**Hand-over after the visit: angular pneumatic sprue gripper**

The customer builds tooling for take-out robots on injection moulding machines. The robot reaches into the open mould, grips the sprue and carries the moulding out. He wants a small air gripper with two swinging jaws, about 1,000 a year.

**Must fit**
- His 10 mm clamps (h9, 14 mm long) and an M5 air fitting. Some tools use M3 screws instead: two 13 mm apart, a third on the centre line 13.9 mm ahead.
- The mould gap: at most 72 mm long, 26 mm wide and 11 mm thick, in any jaw position.
- Light robots: at most 30 g.

**Must do**
- Take sprues of 1 to 6 mm, standing up to 0.5 mm off centre and still fast in the mould. Open at least 12 mm at the tips.
- Close with 19 N at 6 bar, measured at the middle of the gripping face. The line can reach 8 bar. Air is filtered to ISO 8573-1 class 7:4:4.
- Carry 0.2 kg by friction, with a fourfold margin for the robot's jerks.
- Let go by itself when its single air line is vented.
- Neither cut nor snap the sprue, whose skin can be at 150 °C.
- Survive a 100 N knock at a fingertip, outward or sideways.
- Let the operator renew worn gripping faces with pliers and a knife.

**Money and shop**
Works cost should stay near €35. We are a small precision machining shop. There is money for one simple forming tool in the whole product, and one fitter assembles everything by hand.

**Design reasoning**

## What the sprue and the mould gap ask for

Three cases size the gripper:

- **Grip:** 19 N at mid-face at 6 bar, with strength for 8 bar.
- **Carry:** 0.2 kg × 9.81 × 4 = 7.8 N of friction.
- **Knock:** 100 N at a fingertip, far more than the air ever applies.

The 11 mm thickness is the hard limit, because it caps the bore.

## Getting 19 N out of a flat body

| Choice | Option | Result |
|---|---|---|
| Drive | One piston along the body, wedge between the tails | A 9 mm bore gives 38 N at 6 bar, or 19 N per jaw with a 45° wedge: about 16 N at the pad. A 30° wedge gives enough, but piston, wedge and 6 mm of stroke then take about 18 mm of length, which makes the gripper about 76 mm long. Loses. |
| | **Two opposed pistons in a cross bore** | Each jaw gets a full piston, and the bore takes 8 mm of length. Chosen. |
| Jaws | Geared together | Drags an off-centre sprue sideways while the mould still holds it. Loses. |
| | **Independent** | The jaws settle on the sprue where it stands. Chosen. |
| Jaw material | Aluminium 6061 | Yields at about 275 MPa; the knock causes about 390 MPa. Loses. |
| | **Steel at 30 HRC** | Holds, and the mass still fits. Chosen. |
| Body | Die casting | A tool at an assumed €15,000 adds €15 to each of the first thousand, and uses up the one-tool budget. Loses. |
| | **Cut from bar** | No tool. Chosen. |

An 8 mm bore leaves 1 mm of wall in a 10 mm body. The next usual seal size, 10 mm, would leave 0.5 mm even at the full 11 mm.

## Lever, stroke and the force that remains

Each piston gives π/4 × 8² × 0.6 = 30 N at 6 bar, and 40 N at 8 bar. It pushes a rounded heel on the jaw's tail, 15.5 mm behind the pivot when open and 15.0 mm when closed. Mid-pad lies 18.2 mm ahead.

- Open: (467 − 32 N mm for the spring) / 18.2 = 23.9 N.
- Closed: (451 − 46) / 18.2 = 22.3 N.
- With an estimated 50 N mm of friction: 21.2 to 19.5 N.

A tail 2 mm shorter would make the body as much shorter, but with the jaws closed it would leave (392 − 46 − 43) / 18.2 = 16.6 N, which is 2.4 N short. The longer tail has its price in stroke: at a 15° swing the piston would travel 4.0 mm, and the body would have to grow wider to keep the seal in its bore. At 13.2° the seal still ends 0.1 mm before its lead-in cuts into the bore. Friction is only estimated, so the grip at 6 bar is to be measured.

A 13.2° swing per jaw opens the tips to 2 × (6.5 + 26.2 sin 13.2° − 6.5 cos 13.2°) = 12.3 mm and needs 3.5 mm of piston stroke. A jaw can go about 1.5° past the middle before it meets the web between the slots. That is 0.5 mm at mid-pad.

## Letting go without a second air line

One compression spring passes through the web from jaw to jaw, 4 mm ahead of the pivots. It opens both jaws and sends both pistons home.

It has 0.45 mm wire, is 2.8 mm across and has a rate of 1.4 N/mm. From 22 mm free it is pressed to 16.2 mm open (8.1 N) and 14.3 mm closed (10.8 N). At its weakest it returns a piston with 8.1 × 4 / 15.5 = 2.1 N, against an estimated seal drag under 1 N. A slender spring would buckle, so a 3.5 mm reamed hole in the web guides it.

## Pivots and jaws that take a knock

An outward knock turns the tail onto a shelf in its slot, which starts about 8 mm behind the pivot.

- Shelf: 100 × 26.2 / 8 = about 330 N. The tail meets a strip beside the bore, about 2.4 × 3.9 mm, so some 35 MPa; 6061-T6 yields at about 275 MPa. With a tail 2 mm shorter the strip would be 0.4 mm wide and bear some 210 MPa.
- Pin: 100 + 330 = 430 N. Each cheek carries 215 N at an effective arm of about 1.9 mm, which bends the pin with 215 × 1.9 / 0.75 mm³ = about 540 MPa. Hardened O1 stands that, as it yields well above 1,000 MPa.
- Jaw, at the spring pocket: 100 × 21.9 / 5.6 mm³ = about 390 MPa. Bar at 30 HRC yields at around 700 MPa or more.

The jaw is 3.9 mm thick in a 4 mm slot, so the slot walls take sideways loads. The pin slips through cheeks and jaw by hand. Only its knurled head is tight, in the lower cheek, so pressing it home can't pinch the jaw.

## Soft faces that an operator can change

Bare steel would bite a soft sprue, so each finger carries an FKM pad, a rubber good for about 200 °C. A bonded pad could not be renewed with pliers and a knife. This one has two studs with long tails. The operator pulls them through the jaw until their heads snap out, then cuts the tails off. The pad is the one piece that gets a mould.

## Pieces and processes at a thousand a year

| Piece | No. | Material | Process and what it asks |
|---|---|---|---|
| Body | 1 | Aluminium 6061-T6, anodised | Turned and milled from square bar; a cylinder bored from each side |
| Jaw | 2 | 42CrMo4, blackened | Milled from bar sold at 30 HRC, so no heat treatment; symmetrical, so it turns over for the other side |
| Pad | 2 | FKM | Transfer moulded through its tails |
| Piston | 2 | Brass C360 | Turned in one chucking |
| Pivot pin | 2 | Tool steel O1 | Turned, knurled, hardened, ground |
| Opening spring | 1 | Spring steel | Coiled, preset, ends ground |
| Piston seal | 2 | NBR lip seal, 8 × 5.5 × 1.5 | Bought |

6061-T6 is chosen because it tolerates the lasting stress round the pressed pin heads without cracking.

## One air path

Air enters an M5 port in the shank's end and runs through a 2.2 mm passage to the middle of the cross bore. A 1 mm ledge between the cylinders keeps the pistons apart, so air always reaches both. It also stops each seal's lips 0.4 mm short of the passage's edge. A cycle sweeps 2 × 50 × 3.5 = 350 mm³. There are no cables or sensors.

## Putting it together by hand

1. Fit and grease the seals, then push each piston in from its side onto the ledge. An offset cone leads the seal past the slot's edges.
2. Pull the pads into the jaws and trim them.
3. Nest the first jaw in its slot. The slot's curved floor places it within reach of the pin's tapered nose. Slip the pin in and press its head home.
4. Pass the spring through the web, compress it with the second jaw, and pin that jaw.
5. Cycle at 6 bar and leak-test at 8 bar.

In service only the pads are changed, with the gripper complete.

## Check against the brief

| Target | Verdict |
|---|---|
| Clamp, air fitting, M3 screws | Met: shank 9.98 × 14.5 mm, M5 with 6 mm of thread, 3.2 mm holes at the given spacing |
| 72 × 26 × 11 mm | Met: 65.9 mm long (open), 23.0 mm over the tails (closed), 10 mm thick |
| 30 g | Met by estimate: about 27 g. To be weighed |
| Opening 12 mm | Met: 12.3 mm |
| Sprues 1 to 6 mm, 0.5 mm off centre | Met: on a 1 mm sprue the far pad only has to reach the middle; a 6 mm one reaches 3.5 mm from it, and the open pad stands 4.3 mm away at mid-face |
| 19 N at 6 bar | Not shown yet: the calculated 19.5 to 21.2 N rests on an estimated friction, and 0.5 N is too little to spare on that; to be measured before release |
| 0.2 kg, fourfold | To be tested: needs a friction coefficient of 7.8 / (2 × 19.5) = 0.20 between near-parallel pads. A 6 mm sprue holds each pad about 9° open, so a pull toward the tips needs about 0.36 |
| Air to 8 bar, class 7:4:4 | Strength met: 0.8 × 8 / (2 × 1) = 3.2 MPa in the 1 mm bore wall, which yields at about 275 MPa. Bores are greased at assembly; whether the grease lasts in air with so little oil (at most 5 mg/m³) needs a cycling test. Leakage to be tested |
| Lets go when vented | Met by calculation; seal drag to be tested |
| 150 °C, no cutting or snapping | Met for the pad material. Marking is to be tested, and so is a thin sprue's bending when one jaw arrives first |
| 100 N knock | Outward: jaw, pin and shelf hold by calculation. Sideways: to be tested, as the cheeks are only 1.7 mm thick at the nose |
| Renewable faces | Depends on threading the long tails between the open jaws, which is to be tested |
| €35 | Not costed: every piece and the fitter's time must be priced before release. Served by bar stock, a single mould, one jaw for both sides and hand-slipped pins |

One trade-off remains: the jaws do not centre the sprue.

An emergency stop that vents the line drops it, and the moulding could hit someone. The gripper's instructions therefore require a two-coil 3/2 valve in the tooling, which stays as last switched when the current fails, with a check valve in its supply. The customer has still to confirm that his tooling can have both. Nothing else may vent the line, and only the command to open may switch the valve to vent. Shut-in air still leaks away, so nobody may reach beneath a loaded gripper, and how long it holds is to be timed before the first gripper goes to work.

design.py (build123d, millimetres) builds the pieces and their assembly, and ends with product, the parts list, where each made piece names the folder of its shop programs. Its other words: bodies: what moves as one, the first standing still; joins: how the copies of a body hold; joints: a tree, each at 0 in the pose drawn; stops: copies that meet at the end of a range; followers: pushed along until they touch; springs: their two ends; order: each copy with the way it comes from, and how far; show: about six seconds of the product at work; stands: false if it is held, hung or bolted down; mounted: what a wall, door or bench holds; part_of: the larger machine; yearly: how many are made in a year; spec: the ratings, loads, sizes and flows of such a product; drives: what moves each axis; tools: tool points with their payload.

FILE: design.py
"""Angular pneumatic sprue gripper, size 10-08, with FKM pads. X across, Y from the tips to the shank, Z through the thickness."""

from math import cos, pi, radians, sin, sqrt, tan

from build123d import *


# Body: origin on the shank's axis, at the shoulder
BODY_L, BODY_W, BODY_T = 34.2, 18, 10  # the broad faces lie flush with the shank
BODY_CHAMFER = 0.4
CORNER_CLIP, CORNER_R = 1.5, 1
TAPER_Y, TAPER_ANGLE, TAPER_R, NOSE_R = -24, 15, 5, 1.5
STEP_Y, STEP_DEPTH, STEP_R = -26.5, 1.3, 2.5  # a 45 degree ramp leads down to the nose, and blends into it
NOSE_RUNOUT_L = 1.5  # the nose's chamfer runs out toward the blend
RUNOUT_W, RUNOUT_H = 6.4, 0.5  # the rear chamfer lifts in an arc over the shank
SHANK_D, SHANK_L, SHANK_CHAMFER = 9.98, 14.5, 0.4  # 10 h9, for the 10 mm clamps of end-of-arm tooling
MOUNT_D, MOUNT_PITCH, MOUNT_Y, CENTRE_HOLE_Y = 3.2, 13, -3.1, -17  # ISO 273 fine clearance for M3
HOLE_CHAMFER = 0.15
PORT_D, PORT_PITCH, PORT_DEPTH = 5, 0.8, 6  # M5 air port to ISO 16030
PORT_DRILL_DEPTH, DRILL_POINT = 8, 140
PASSAGE_D = 2.2
BORE_D, BORE_Y, MOUTH_CHAMFER = 8, -10, 0.25  # a cylinder is bored from each side; the anodising closes it, like the pin seats, by 0.015
LEDGE_W, LEDGE_D = 1, 6.6  # left between the cylinders: it stops each piston with its seal short of the air inlet
SLOT_W = 4
WEB_W, WEB_Y = 5.6, -33.1
SHELF_X, SHELF_Y, SLOT_END_R = 7, -16.6, 10  # the slot's floor rises to a shelf, which keeps the bore whole under the seals
LEAD_D, LEAD_ANGLE, LEAD_OFFSET, LEAD_L = 6, 60, 1.4, 0.35  # a cone off the bore's axis leads the seal in past the slot's edges
SPRING_WAY_D, WAY_MOUTH_D, WAY_MOUTH_ANGLE = 3.5, 3.9, 60  # a reamed guide with coned mouths keeps the spring from buckling

# Pivots: each pin goes in from the underside; origin on its head, axis Z
PIVOT_X, PIVOT_Y = 6.5, -24.5
PIN_SEAT_D, PIN_SINK = 2, 0.3  # reamed in the cheeks and in the jaw
PIN_D, PIN_L = PIN_SEAT_D - 0.03, BODY_T - 2 * PIN_SINK  # the shank slips through the cheeks by hand, and the jaw runs on it
HEAD_SEAT_D, HEAD_SEAT_DEPTH = 2.5, 2  # the head stops on the floor of this counterbore
PIN_KNURL_D, PIN_KNURL_L, PIN_CHAMFER = HEAD_SEAT_D + 0.05, HEAD_SEAT_DEPTH - PIN_SINK, 0.1  # only the knurl's teeth are tight
PIN_RELIEF_D, PIN_RELIEF_W = 1.8, 0.5  # for the grinding wheel
PIN_LEAD_L, PIN_LEAD_ANGLE, PIVOT_CHAMFER = 0.8, 15, 0.3  # the tapered nose draws a jaw into line from 0.5 off
PIN_DOME_H, PIN_DOME_R, PIN_DIMPLE_D = 0.2, 1.5, 0.5
SWING = 13.2  # of each jaw, from open until the pads meet

# Pad: origin in the middle of its back, studs along Z
PAD_L, PAD_W, PAD_T, PAD_R = 16, 5.9, 1.2, 0.4
STUD_PITCH = 9.5
STUD_NECK_D, STUD_NECK_L = 2.5, 1.1  # as stretched in the jaw; both studs are alike, so a new pad fits either way round
STUD_STRETCH = 0.15  # the necks are moulded so much shorter, and draw the pad onto its seat
STUD_HEAD_D, STUD_TOP_D, STUD_END_D = 3.2, 3, 2.2
STUD_L, STUD_CONE_L = 4.2, 0.7
PULL_L, PULL_END_D = 11, 2  # the tail on each stud, by which it is pulled through the jaw
TRIM_ANGLE = 11  # the tails are then drawn taut and cut off along the finger's back

# Jaw: origin on the pivot, lying as the right jaw does when closed
JAW_T, FINGER_T, FINGER_R, JAW_CHAMFER = SLOT_W - 0.1, 6, 0.5, 0.25
HUB_R, REACH = 2.85, 26.2
SEAT_X = PAD_T - PIVOT_X
FINGER_Y = PAD_L - REACH
PAD_Y = PAD_L / 2 - REACH
FRONT_ANCHOR_Y, REAR_ANCHOR_Y = PAD_Y - STUD_PITCH / 2, PAD_Y + STUD_PITCH / 2
ANCHOR_BORE_D = 4.5
REAR_STEP_D, REAR_STEP_L = 3.5, 1.8  # the deep rear counterbore narrows above its shoulder, which keeps the finger's root strong
FUNNEL_D = 3.3  # a countersink leads each stud's head into its hole
ROOT_Y, ROOT_R, TIP_R = -9.1, 0.6, 0.4
THROAT_X, THROAT_R = -2.6, 1.6  # without a pad the throat meets the web before the seal leaves the bore
CHAMFER_END_Y = -8.6  # the lever's chamfer runs out short of the step
TAIL_L, TAIL_X = 16.3, 1.3  # the tail's outer corner, with the jaw open
NECK_Y, BLEND_R = 7.2, 2
BELLY_X, BELLY_Y, BELLY_R = -3, 4.4, 7  # nests in the slot's curved floor, 0.2 clear of it, which places the jaw for its pin
SWELL_X, SWELL_R = -3.5, 10  # the lever is deepest round the spring's pocket
HEEL_R, HEEL_ANGLE = 0.8, 60
POCKET_D, POCKET_X, POCKET_Y = 3, 1.6, -4  # the middle of the spring's seat, with the jaw open

# Piston: origin on its inner face, axis Z
PISTON_D, PISTON_L = BORE_D - 0.06, 5.8
LAND_L, PISTON_CHAMFER = 0.8, 0.3
CROWN_D, CROWN_ANGLE = 4, 20  # the crown falls away to clear the tilting tail
GROOVE_D, GROOVE_W = 5.5, 1.7  # the seal maker's groove

# Piston seal, drawn relaxed: origin between the tips of its lips, axis Z. Vented, only the thin outer lip drags, with under 1 N
SEAL_W, SEAL_HEEL_GAP = 1.5, 0.1
LIP_T, LIP_L, LIP_PRELOAD = 0.35, 0.9, 0.1
SEAL_Z = LAND_L + GROOVE_W - SEAL_W

# Opening spring: 1.4 N/mm, 8.1 N open and 10.8 N closed. It opens both jaws and pushes both pistons home
SPRING_D, SPRING_WIRE, SPRING_COILS, SPRING_FREE = 2.8, 0.45, 23, 22
SPRING_L = 2 * (PIVOT_X + POCKET_X)
SPRING_Y = PIVOT_Y + POCKET_Y


def turned(x, y, angle):
    """The point x, y turned anticlockwise about the origin."""
    a = radians(angle)
    return x * cos(a) - y * sin(a), x * sin(a) + y * cos(a)


def closed(x, y):
    """Where a point of the open right jaw lies once the jaw has closed."""
    return turned(x, y, -SWING)


def jaw_back(y):
    """The X of the finger's sloping back, with the jaw closed."""
    return HUB_R / cos(radians(SWING)) + y * tan(radians(SWING))


def taper_x(y):
    """The X of the body's tapered side."""
    return BODY_W / 2 + (y - TAPER_Y) * tan(radians(TAPER_ANGLE))


AXIS_Z = BODY_T / 2
NOSE_T = BODY_T - 2 * STEP_DEPTH
FOOT_Y = STEP_Y - STEP_DEPTH
BLEND_Y = FOOT_Y - STEP_R * tan(radians(45 / 2))
MOUNT_HOLES = [(-MOUNT_PITCH / 2, MOUNT_Y), (MOUNT_PITCH / 2, MOUNT_Y), (0, CENTRE_HOLE_Y)]
PIN_HOLES = [(-PIVOT_X, PIVOT_Y), (PIVOT_X, PIVOT_Y)]
CLOSED_POCKET = closed(POCKET_X, POCKET_Y)
SPRING_WAY_Y = PIVOT_Y + (POCKET_Y + CLOSED_POCKET[1]) / 2
WEB_END_Y = SHELF_Y - sqrt(SLOT_END_R**2 - (SLOT_END_R - SHELF_X + WEB_W / 2) ** 2)
LEAD_TIP_X = SHELF_X - LEAD_L - (BORE_D / 2 - LEAD_OFFSET) / tan(radians(LEAD_ANGLE / 2))
HEEL = (LEDGE_W / 2 + PISTON_L + HEEL_R - PIVOT_X, TAIL_L - HEEL_R)  # centre of the heel, with the jaw open
STROKE = closed(*HEEL)[0] - HEEL[0]
TRIM_Z = STUD_L - STUD_PITCH / 2 * tan(radians(TRIM_ANGLE))  # midway between the studs
PIN_NOSE_D = PIN_D - 2 * PIN_LEAD_L * tan(radians(PIN_LEAD_ANGLE))
CROWN_H = (PISTON_D - CROWN_D) / 2 * tan(radians(CROWN_ANGLE))


def rounded_outline(corners):
    """A face through corners (x, y, radius); a radius of 0 leaves the corner sharp."""
    with BuildSketch() as outline:
        Polygon(*[(x, y) for x, y, _ in corners], align=None)
        for x, y, radius in corners:
            if radius:
                fillet(outline.vertices().sort_by_distance((x, y, 0))[0], radius)
    return outline.sketch


def body_outline():
    right = [
        (taper_x(-BODY_L), -BODY_L, NOSE_R),
        (BODY_W / 2, TAPER_Y, TAPER_R),
        (BODY_W / 2, -CORNER_CLIP, CORNER_R),
        (BODY_W / 2 - CORNER_CLIP, 0, CORNER_R),
    ]
    return rounded_outline(right + [(-x, y, r) for x, y, r in reversed(right)])


def nose_outline():
    """The edge that the nose's chamfer follows: it leaves the body's sides toward the blend."""
    leave_y = BLEND_Y - NOSE_RUNOUT_L
    right = [(taper_x(-BODY_L), -BODY_L, NOSE_R), (taper_x(leave_y), leave_y, TAPER_R), (taper_x(BLEND_Y) + BODY_CHAMFER + 0.05, BLEND_Y, 0)]
    return rounded_outline(right + [(-x, y, r) for x, y, r in reversed(right)])


def jaw_outline():
    neck_x = SHELF_X - PIVOT_X  # the neck lands on the shelf: the open stop
    heel_x = HEEL[0] - HEEL_R / tan(radians(HEEL_ANGLE / 2))
    flank_y = TAIL_L - (neck_x - heel_x) * tan(radians(HEEL_ANGLE))
    return rounded_outline([
        (SEAT_X, -REACH, 0),
        (jaw_back(-REACH), -REACH, TIP_R),
        (*closed(HUB_R, 0), HUB_R),
        (*closed(TAIL_X, TAIL_L), 0),
        (*closed(heel_x, TAIL_L), HEEL_R),
        (*closed(neck_x, flank_y), BLEND_R),
        (*closed(neck_x, NECK_Y), BLEND_R),
        (BELLY_X, BELLY_Y, BELLY_R),
        (SWELL_X, CLOSED_POCKET[1], SWELL_R),
        (THROAT_X, ROOT_Y, THROAT_R),
        (SEAT_X, ROOT_Y, ROOT_R),
    ])


def make_body():
    plan = body_outline()
    with BuildPart() as nose:
        extrude(nose_outline(), NOSE_T / 2)
        chamfer(nose.edges().group_by(Axis.Z)[-1].sort_by(Axis.Y)[:-1], BODY_CHAMFER)
        extrude(plan, BODY_T / 2, mode=Mode.INTERSECT)
    with BuildPart() as body:
        # Upper half of the block, with the ramp down to the nose
        extrude(plan, BODY_T / 2)
        chamfer(body.edges().group_by(Axis.Z)[-1], BODY_CHAMFER)
        step = rounded_outline([(-BODY_L, NOSE_T / 2, 0), (FOOT_Y, NOSE_T / 2, STEP_R), (STEP_Y, BODY_T / 2, 0), (-BODY_L, BODY_T / 2, 0)])
        extrude(Plane.YZ * step, BODY_W / 2, both=True, mode=Mode.SUBTRACT)
        split(bisect_by=Plane.XZ.offset(-BLEND_Y), keep=Keep.BOTTOM)
        add(nose)

        # The rear chamfer runs out over the shank
        with BuildSketch(Plane.XY.offset(BODY_T / 2)):
            with BuildLine():
                arc = SagittaArc((-RUNOUT_W / 2, -BODY_CHAMFER), (RUNOUT_W / 2, -BODY_CHAMFER), RUNOUT_H)
                Line(arc @ 1, arc @ 0)
            make_face()
        extrude(amount=BODY_CHAMFER * sqrt(2), dir=(0, 1, -1))
        split(bisect_by=Plane.XZ, keep=Keep.TOP)
        mirror(about=Plane.XY)

        # Shank
        with BuildSketch(Plane.XZ):
            Circle(SHANK_D / 2)
        extrude(amount=-SHANK_L)
        chamfer(body.edges().group_by(Axis.Y)[-1], SHANK_CHAMFER)

        # Air port and the passage to the cross bore
        core_r, passage_r = (PORT_D - PORT_PITCH) / 2, PASSAGE_D / 2
        floor_y = SHANK_L - PORT_DRILL_DEPTH
        with BuildSketch():
            Polygon(
                (0, SHANK_L), (0, BORE_Y), (passage_r, BORE_Y),
                (passage_r, floor_y - (core_r - passage_r) / tan(radians(DRILL_POINT / 2))), (core_r, floor_y),
                (core_r, SHANK_L - PORT_DEPTH), (PORT_D / 2, SHANK_L - PORT_DEPTH),
                (PORT_D / 2, SHANK_L - HOLE_CHAMFER), (PORT_D / 2 + HOLE_CHAMFER, SHANK_L),
                align=None,
            )
        revolve(axis=Axis.Y, mode=Mode.SUBTRACT)

        # Cylinders with the ledge between them, the seals' lead-ins, and the spring's way through the web
        with Locations(*[Plane((side * BODY_W / 2, BORE_Y, 0), z_dir=(side, 0, 0)) for side in (1, -1)]):
            CounterSinkHole(BORE_D / 2, BORE_D / 2 + MOUTH_CHAMFER, (BODY_W - LEDGE_W) / 2, 90)
            Hole(LEDGE_D / 2, BODY_W / 2)
        lead_y, lead_x = BORE_Y - LEAD_OFFSET, LEAD_TIP_X + LEAD_D / 2 / tan(radians(LEAD_ANGLE / 2))
        with BuildSketch():
            Polygon((LEAD_TIP_X, lead_y), (BODY_W / 2, lead_y), (BODY_W / 2, lead_y + LEAD_D / 2), (lead_x, lead_y + LEAD_D / 2), align=None)
            mirror(about=Plane.YZ)
        revolve(axis=Axis((0, lead_y, 0), (1, 0, 0)), mode=Mode.SUBTRACT)
        with Locations(*[Plane((side * WEB_W / 2, SPRING_WAY_Y, 0), z_dir=(side, 0, 0)) for side in (1, -1)]):
            CounterSinkHole(SPRING_WAY_D / 2, WAY_MOUTH_D / 2, WEB_W / 2, WAY_MOUTH_ANGLE)

        # Jaw slots, which meet ahead of the web
        with BuildSketch():
            with BuildLine():
                Polyline(
                    (SHELF_X, SHELF_Y), (SHELF_X, BORE_Y), (BODY_W, BORE_Y), (BODY_W, -BODY_L),
                    (0, -BODY_L), (0, WEB_Y), (WEB_W / 2, WEB_Y), (WEB_W / 2, WEB_END_Y),
                )
                RadiusArc((WEB_W / 2, WEB_END_Y), (SHELF_X, SHELF_Y), SLOT_END_R)
            make_face()
            mirror(about=Plane.YZ)
        extrude(amount=SLOT_W / 2, both=True, mode=Mode.SUBTRACT)
        with BuildSketch(Plane.XZ.offset(-BORE_Y)):
            with Locations((BODY_W / 2, 0), (-BODY_W / 2, 0)):
                RegularPolygon(SLOT_W / 2 + MOUTH_CHAMFER, 4)
            Rectangle(2 * SHELF_X, SLOT_W, mode=Mode.SUBTRACT)
        extrude(amount=BODY_L + BORE_Y, mode=Mode.SUBTRACT)

        # Mounting holes and pin seats, chamfered on both faces
        for holes, d in ((MOUNT_HOLES, MOUNT_D), (PIN_HOLES, PIN_SEAT_D)):
            with Locations(*[Plane((x, y, up * BODY_T / 2), z_dir=(0, 0, up)) for x, y in holes for up in (1, -1)]):
                CounterSinkHole(d / 2, d / 2 + HOLE_CHAMFER, BODY_T / 2, 90)

        # Seats for the pins' heads, in the underside
        with Locations(*[Plane((x, y, -BODY_T / 2), z_dir=(0, 0, -1)) for x, y in PIN_HOLES]):
            CounterSinkHole(HEAD_SEAT_D / 2, HEAD_SEAT_D / 2 + HOLE_CHAMFER, HEAD_SEAT_DEPTH, 90)
    return body.part


def make_jaw():
    plan = jaw_outline()
    lever_plan = split(plan, Plane.XZ.offset(-CHAMFER_END_Y), Keep.BOTTOM)
    finger_plan = split(plan, Plane.XZ.offset(-FINGER_Y), Keep.TOP)
    with BuildPart() as jaw:
        # Lever, chamfered along its back
        extrude(lever_plan, JAW_T / 2, dir=(0, 0, 1))
        rim = jaw.edges().group_by(Axis.Z)[-1]
        chamfer(rim.sort_by_distance((*closed(HUB_R, 0), JAW_T / 2))[0], JAW_CHAMFER)
        extrude(plan - lever_plan, JAW_T / 2, dir=(0, 0, 1))

        # Thicker finger, as wide as the pad, blended into the lever
        extrude(finger_plan, FINGER_T / 2, dir=(0, 0, 1))
        rim = jaw.edges().group_by(Axis.Z)[-1]
        chamfer(rim.sort_by(Axis.Y)[:-1], JAW_CHAMFER)
        fillet(jaw.edges().filter_by(Axis.X).sort_by_distance((SEAT_X / 2, FINGER_Y, JAW_T / 2))[0], FINGER_R)
        mirror(about=Plane.XY)

        # Pivot bearing
        with Locations(*[Plane((0, 0, up * JAW_T / 2), z_dir=(0, 0, up)) for up in (1, -1)]):
            CounterSinkHole(PIN_SEAT_D / 2, PIN_SEAT_D / 2 + PIVOT_CHAMFER, JAW_T / 2, 90)

        # Anchors for the pad's studs
        depth = HUB_R - SEAT_X - STUD_NECK_L
        with Locations(Plane((HUB_R, FRONT_ANCHOR_Y, 0), z_dir=(1, 0, 0))):
            Hole(ANCHOR_BORE_D / 2, depth)
        with Locations(Plane((HUB_R, REAR_ANCHOR_Y, 0), z_dir=(1, 0, 0))):
            CounterBoreHole(REAR_STEP_D / 2, ANCHOR_BORE_D / 2, depth - REAR_STEP_L, depth)
        with Locations(*[Plane((SEAT_X, y, 0), z_dir=(-1, 0, 0)) for y in (FRONT_ANCHOR_Y, REAR_ANCHOR_Y)]):
            CounterSinkHole(STUD_NECK_D / 2, FUNNEL_D / 2, STUD_NECK_L, 90)

        # Spring pocket, sunk in line with the spring both open and closed: the spring stays straight, and rocks on the floor's ridge
        with BuildSketch(*[Plane((*CLOSED_POCKET, 0), z_dir=(*way, 0)) for way in (closed(-1, 0), (-1, 0))]):
            Circle(POCKET_D / 2)
        extrude(amount=2 * HUB_R, mode=Mode.SUBTRACT)

        # The pocket keeps its full width between the two, so that the spring swings freely
        with BuildSketch(Location(CLOSED_POCKET)):
            Polygon((0, 0), closed(-2 * HUB_R, 0), (-2 * HUB_R, 0), align=None)
        extrude(amount=POCKET_D / 2, both=True, mode=Mode.SUBTRACT)
    return jaw.part


def moulded_pad():
    """The pad as it leaves the mould and is sold as a spare, with its pull tails."""
    neck_l = STUD_NECK_L - STUD_STRETCH
    with BuildPart() as stud:
        with BuildSketch(Plane.XZ):
            Polygon(
                (0, 0), (STUD_NECK_D / 2, 0), (STUD_NECK_D / 2, neck_l), (STUD_HEAD_D / 2, neck_l),
                (STUD_TOP_D / 2, STUD_L - STUD_CONE_L), (STUD_END_D / 2, STUD_L), (PULL_END_D / 2, STUD_L + PULL_L), (0, STUD_L + PULL_L),
                align=None,
            )
        revolve(axis=Axis.Z)
    with BuildPart() as pad:
        with BuildSketch():
            RectangleRounded(PAD_W, PAD_L, PAD_R + 0.1)
        extrude(amount=-PAD_T)
        fillet(pad.edges().group_by(Axis.Z)[0], PAD_R)
        with GridLocations(0, STUD_PITCH, 1, 2):
            add(stud)
    return pad.part


def make_pad():
    with BuildPart() as pad:
        add(moulded_pad())
        split(bisect_by=Plane((0, 0, TRIM_Z), z_dir=(0, *turned(0, 1, TRIM_ANGLE))), keep=Keep.BOTTOM)
    return pad.part


def make_piston():
    r = PISTON_D / 2
    with BuildPart() as piston:
        with BuildSketch(Plane.XZ):
            Polygon(
                (0, 0), (r - PISTON_CHAMFER, 0), (r, PISTON_CHAMFER),
                (r, LAND_L), (GROOVE_D / 2, LAND_L), (GROOVE_D / 2, LAND_L + GROOVE_W), (r, LAND_L + GROOVE_W),
                (r, PISTON_L - CROWN_H), (CROWN_D / 2, PISTON_L), (0, PISTON_L),
                align=None,
            )
        revolve(axis=Axis.Z)
    return piston.part


def make_piston_seal():
    inner, outer = GROOVE_D / 2 - LIP_PRELOAD, BORE_D / 2 + LIP_PRELOAD
    inner_heel, outer_heel = GROOVE_D / 2, BORE_D / 2 - SEAL_HEEL_GAP
    with BuildPart() as seal:
        with BuildSketch(Plane.XZ):
            Polygon(
                (inner, 0), (inner + LIP_T, 0), (inner_heel + LIP_T, LIP_L), (outer_heel - LIP_T, LIP_L), (outer - LIP_T, 0), (outer, 0),
                (outer_heel, LIP_L), (outer_heel, SEAL_W), (inner_heel, SEAL_W), (inner_heel, LIP_L),
                align=None,
            )
        revolve(axis=Axis.Z)
    return seal.part


def make_pivot_pin():
    r, head_r, dome_z = PIN_D / 2, PIN_KNURL_D / 2, PIN_L - PIN_DOME_H
    with BuildPart() as pin:
        with BuildSketch(Plane.XZ):
            with BuildLine():
                side = Polyline(
                    (PIN_DIMPLE_D / 2, PIN_L), (0, PIN_L - PIN_DIMPLE_D / 2), (0, 0),
                    (head_r - PIN_CHAMFER, 0), (head_r, PIN_CHAMFER), (head_r, PIN_KNURL_L - PIN_CHAMFER), (head_r - PIN_CHAMFER, PIN_KNURL_L),
                    (PIN_RELIEF_D / 2, PIN_KNURL_L), (PIN_RELIEF_D / 2, PIN_KNURL_L + PIN_RELIEF_W), (r, PIN_KNURL_L + PIN_RELIEF_W),
                    (r, dome_z - PIN_LEAD_L), (PIN_NOSE_D / 2, dome_z),
                )
                RadiusArc(side @ 0, side @ 1, PIN_DOME_R)
            make_face()
        revolve(axis=Axis.Z)
    return pin.part


def make_opening_spring():
    with BuildPart() as spring:
        with BuildSketch():
            Circle(SPRING_D / 2)
            Circle(SPRING_D / 2 - SPRING_WIRE, mode=Mode.SUBTRACT)
        extrude(amount=SPRING_L)
    return spring.part


# The left side is the right side turned over about the shank's axis.
RIGHT = Location((0, 0, AXIS_Z))
LEFT = Location((0, 0, AXIS_Z), (0, 180, 0))
JAW_PLACE = Location((PIVOT_X, PIVOT_Y, 0), (0, 0, SWING))
PAD_PLACE = JAW_PLACE * Location((SEAT_X, PAD_Y, 0), (0, 90, 0))
PISTON_PLACE = Location((LEDGE_W / 2, BORE_Y, 0), (0, 90, 0))
SEAL_PLACE = PISTON_PLACE * Location((0, 0, SEAL_Z))

if __name__ == "__main__":
    jaw, pad, piston, seal, pin = make_jaw(), make_pad(), make_piston(), make_piston_seal(), make_pivot_pin()
    assembly = Compound(children=[
        Location((0, 0, AXIS_Z)) * make_body(),  # Body-1
        RIGHT * JAW_PLACE * jaw,  # Jaw-1
        LEFT * JAW_PLACE * jaw,  # Jaw-2
        RIGHT * PAD_PLACE * pad,  # Pad-1
        LEFT * PAD_PLACE * pad,  # Pad-2
        RIGHT * PISTON_PLACE * piston,  # Piston-1
        LEFT * PISTON_PLACE * piston,  # Piston-2
        RIGHT * SEAL_PLACE * seal,  # Piston seal-1
        LEFT * SEAL_PLACE * seal,  # Piston seal-2
        Location((PIVOT_X, PIVOT_Y, PIN_SINK)) * pin,  # Pivot pin-1
        Location((-PIVOT_X, PIVOT_Y, PIN_SINK)) * pin,  # Pivot pin-2
        Location((-SPRING_L / 2, SPRING_Y, AXIS_Z), (0, 90, 0)) * make_opening_spring(),  # Opening spring-1
    ])

WORK_BAR, MOST_BAR = 6, 8
THRUST_PER_BAR = pi / 4 * BORE_D**2 / 10  # N
GRIP_N = 19  # closing force at 6 bar, at mid-pad
STROKE_SECONDS = 0.05  # set by the tooling's valve and tube
PRY_N = 100  # a hand or a knock at a fingertip
PAD_WAY = turned(1, 0, SWING)
GRIP_POINT = list((RIGHT * PAD_PLACE * Location((0, 0, -PAD_T))).position)
TIP_POINT = list((RIGHT * JAW_PLACE * Location((SEAT_X, -REACH, 0))).position)

# Supply: air at 6 bar (8 at most) through a check valve and the tooling's two-coil 3/2 valve, the M5 port and the passage to the one chamber
# between the pistons. Venting opens the jaws. This version has no sensor, board or cable.
product = {
    "name": "Angular pneumatic sprue gripper 10-08 with FKM pads",
    "yearly": 1000,
    "pieces": {
        # An alloy that doesn't crack under the lasting stress round the pins' heads
        "Body": {
            "folder": "body", "material": "aluminium 6061-T6", "finish": "anodised aluminium",
            "threads": [{"male": False, "d": PORT_D, "pitch": PORT_PITCH, "from": [0, SHANK_L, 0], "to": [0, SHANK_L - PORT_DEPTH, 0]}],
        },
        "Jaw": {"folder": "jaw", "material": "alloy steel 42CrMo4", "finish": "blackened steel"},
        "Pad": {"folder": "pad", "material": "rubber FKM", "finish": "#4c8248 rubber"},
        "Piston": {"folder": "piston", "material": "brass C360", "finish": "brass"},
        "Opening spring": {"folder": "opening_spring", "material": "spring steel", "finish": "dark steel"},
        "Pivot pin": {"folder": "pivot_pin", "material": "tool steel O1", "finish": "dark steel"},
        "Piston seal": {"bought": f"pneumatic piston lip seal {BORE_D} x {GROOVE_D} x {SEAL_W}, U-cup, NBR 70 Shore A, 10 bar", "material": "rubber NBR", "finish": "black rubber"},
    },
    "bodies": {
        "frame": ["Body-1", "Pivot pin-1", "Pivot pin-2"],
        "right piston": ["Piston-1", "Piston seal-1"],
        "left piston": ["Piston-2", "Piston seal-2"],
        "right jaw": ["Jaw-1", "Pad-1"],
        "left jaw": ["Jaw-2", "Pad-2"],
    },
    "joins": [
        ["Pivot pin-1", "Body-1", "press"],
        ["Pivot pin-2", "Body-1", "press"],
        ["Pad-1", "Jaw-1", "snap"],
        ["Pad-2", "Jaw-2", "snap"],
    ],
    # The ranges end where the pads meet in the middle; on a sprue off centre one jaw goes up to 1.5 degrees further, to the web
    "joints": [
        {"name": "right piston", "type": "slide", "on": "frame", "moves": "right piston", "at": [0, BORE_Y, AXIS_Z], "axis": [1, 0, 0], "range": [0, STROKE]},
        {"name": "left piston", "type": "slide", "on": "frame", "moves": "left piston", "at": [0, BORE_Y, AXIS_Z], "axis": [-1, 0, 0], "range": [0, STROKE]},
        {"name": "right jaw", "type": "hinge", "on": "frame", "moves": "right jaw", "at": [PIVOT_X, PIVOT_Y, AXIS_Z], "axis": [0, 0, -1], "range": [0, SWING]},
        {"name": "left jaw", "type": "hinge", "on": "frame", "moves": "left jaw", "at": [-PIVOT_X, PIVOT_Y, AXIS_Z], "axis": [0, 0, 1], "range": [0, SWING]},
    ],
    "stops": [
        {"joint": "right jaw", "at": 0, "between": ["Jaw-1", "Body-1"]},
        {"joint": "left jaw", "at": 0, "between": ["Jaw-2", "Body-1"]},
        {"joint": "right piston", "at": 0, "between": ["Piston-1", "Body-1"]},
        {"joint": "left piston", "at": 0, "between": ["Piston-2", "Body-1"]},
    ],
    "followers": [
        {"joint": "right jaw", "between": ["Jaw-1", "Piston-1"], "toward": -1},
        {"joint": "left jaw", "between": ["Jaw-2", "Piston-2"], "toward": -1},
    ],
    # One chamber drives both pistons, so the valve moves them together; they are listed as two drives
    "drives": [
        {"joint": f"{side} piston", "by": ["Body-1", f"Piston-{n}"], "rated": round(WORK_BAR * THRUST_PER_BAR), "peak": round(MOST_BAR * THRUST_PER_BAR), "speed": round(STROKE / STROKE_SECONDS)}
        for n, side in ((1, "right"), (2, "left"))
    ],
    "springs": [{"copy": "Opening spring-1", "from": ["left jaw", [-SPRING_L / 2, SPRING_Y, AXIS_Z]], "to": ["right jaw", [SPRING_L / 2, SPRING_Y, AXIS_Z]]}],
    "tools": [{"on": "Pad-1", "at": GRIP_POINT, "payload_kg": 0.2}],
    "order": [
        {"put": ["Body-1"]},
        # Seals, bores, heels, spring and pins are greased. Each piston, its seal's lips inward, is pushed home against the ledge.
        {"group": "right piston", "steps": [{"put": ["Piston-1"]}, {"put": ["Piston seal-1"], "from": [-1, 0, 0], "travel": 5}]},
        {"put": ["@right piston"], "from": [1, 0, 0], "travel": 12},
        {"group": "left piston", "steps": [{"put": ["Piston-2"]}, {"put": ["Piston seal-2"], "from": [1, 0, 0], "travel": 5}]},
        {"put": ["@left piston"], "from": [-1, 0, 0], "travel": 12},
        # Each pad is pulled in by its tails until both heads snap out behind their shoulders; only then are the tails cut off.
        {"group": "right jaw", "steps": [{"put": ["Jaw-1"]}, {"put": ["Pad-1"], "from": [-PAD_WAY[0], -PAD_WAY[1], 0], "travel": 8}]},
        {"put": ["@right jaw"], "from": [1, 0, 0], "travel": 12},
        # With the jaw nested in its slot, the pin slips through by hand and holds it; then its head is pressed onto the floor of its seat.
        {"put": ["Pivot pin-1"], "from": [0, 0, -1], "travel": 12},
        {"put": ["Opening spring-1"], "from": [-1, 0, 0], "travel": 20},
        {"group": "left jaw", "steps": [{"put": ["Jaw-2"]}, {"put": ["Pad-2"], "from": [PAD_WAY[0], -PAD_WAY[1], 0], "travel": 8}]},
        {"put": ["@left jaw"], "from": [-1, 0, 0], "travel": 12},
        {"put": ["Pivot pin-2"], "from": [0, 0, -1], "travel": 12},
    ],
    "show": 2 * [{"move": {"right piston": stroke, "left piston": stroke}, "seconds": seconds} for stroke, seconds in ((STROKE, 1.2), (STROKE, 0.6), (0, 1.2))],
    "stands": False,
    "mounted": ["Body-1"],
    "part_of": "end-of-arm tooling of a take-out robot",
    "spec": {
        "size": [65.9, None, None],
        "grams": 30,
        "mates": [["Body-1", "M5"]],
        "work": [
            {"drive": f"{side} piston", "by": "fluid", "out": f"{side} jaw", "travel": SWING, "newtons": round(GRIP_N * -PAD_Y), "rated": round(WORK_BAR * THRUST_PER_BAR)}
            for side in ("right", "left")
        ],
        "loads": [
            {"in": "Body-1", "bar": MOST_BAR},
            {"on": "Pad-1", "newtons": round(GRIP_N * MOST_BAR / WORK_BAR), "way": [*PAD_WAY, 0], "at": GRIP_POINT},
            {"on": "Jaw-1", "newtons": PRY_N, "way": [*PAD_WAY, 0], "at": TIP_POINT},
            {"on": "Jaw-1", "newtons": PRY_N, "way": [0, 0, -1], "at": TIP_POINT},
        ],
        "flows": [{"of": "air", "bar": MOST_BAR, "in": [0, SHANK_L - 1, AXIS_Z], "out": [0, BORE_Y, AXIS_Z], "bore": LEDGE_W}],
    },
}
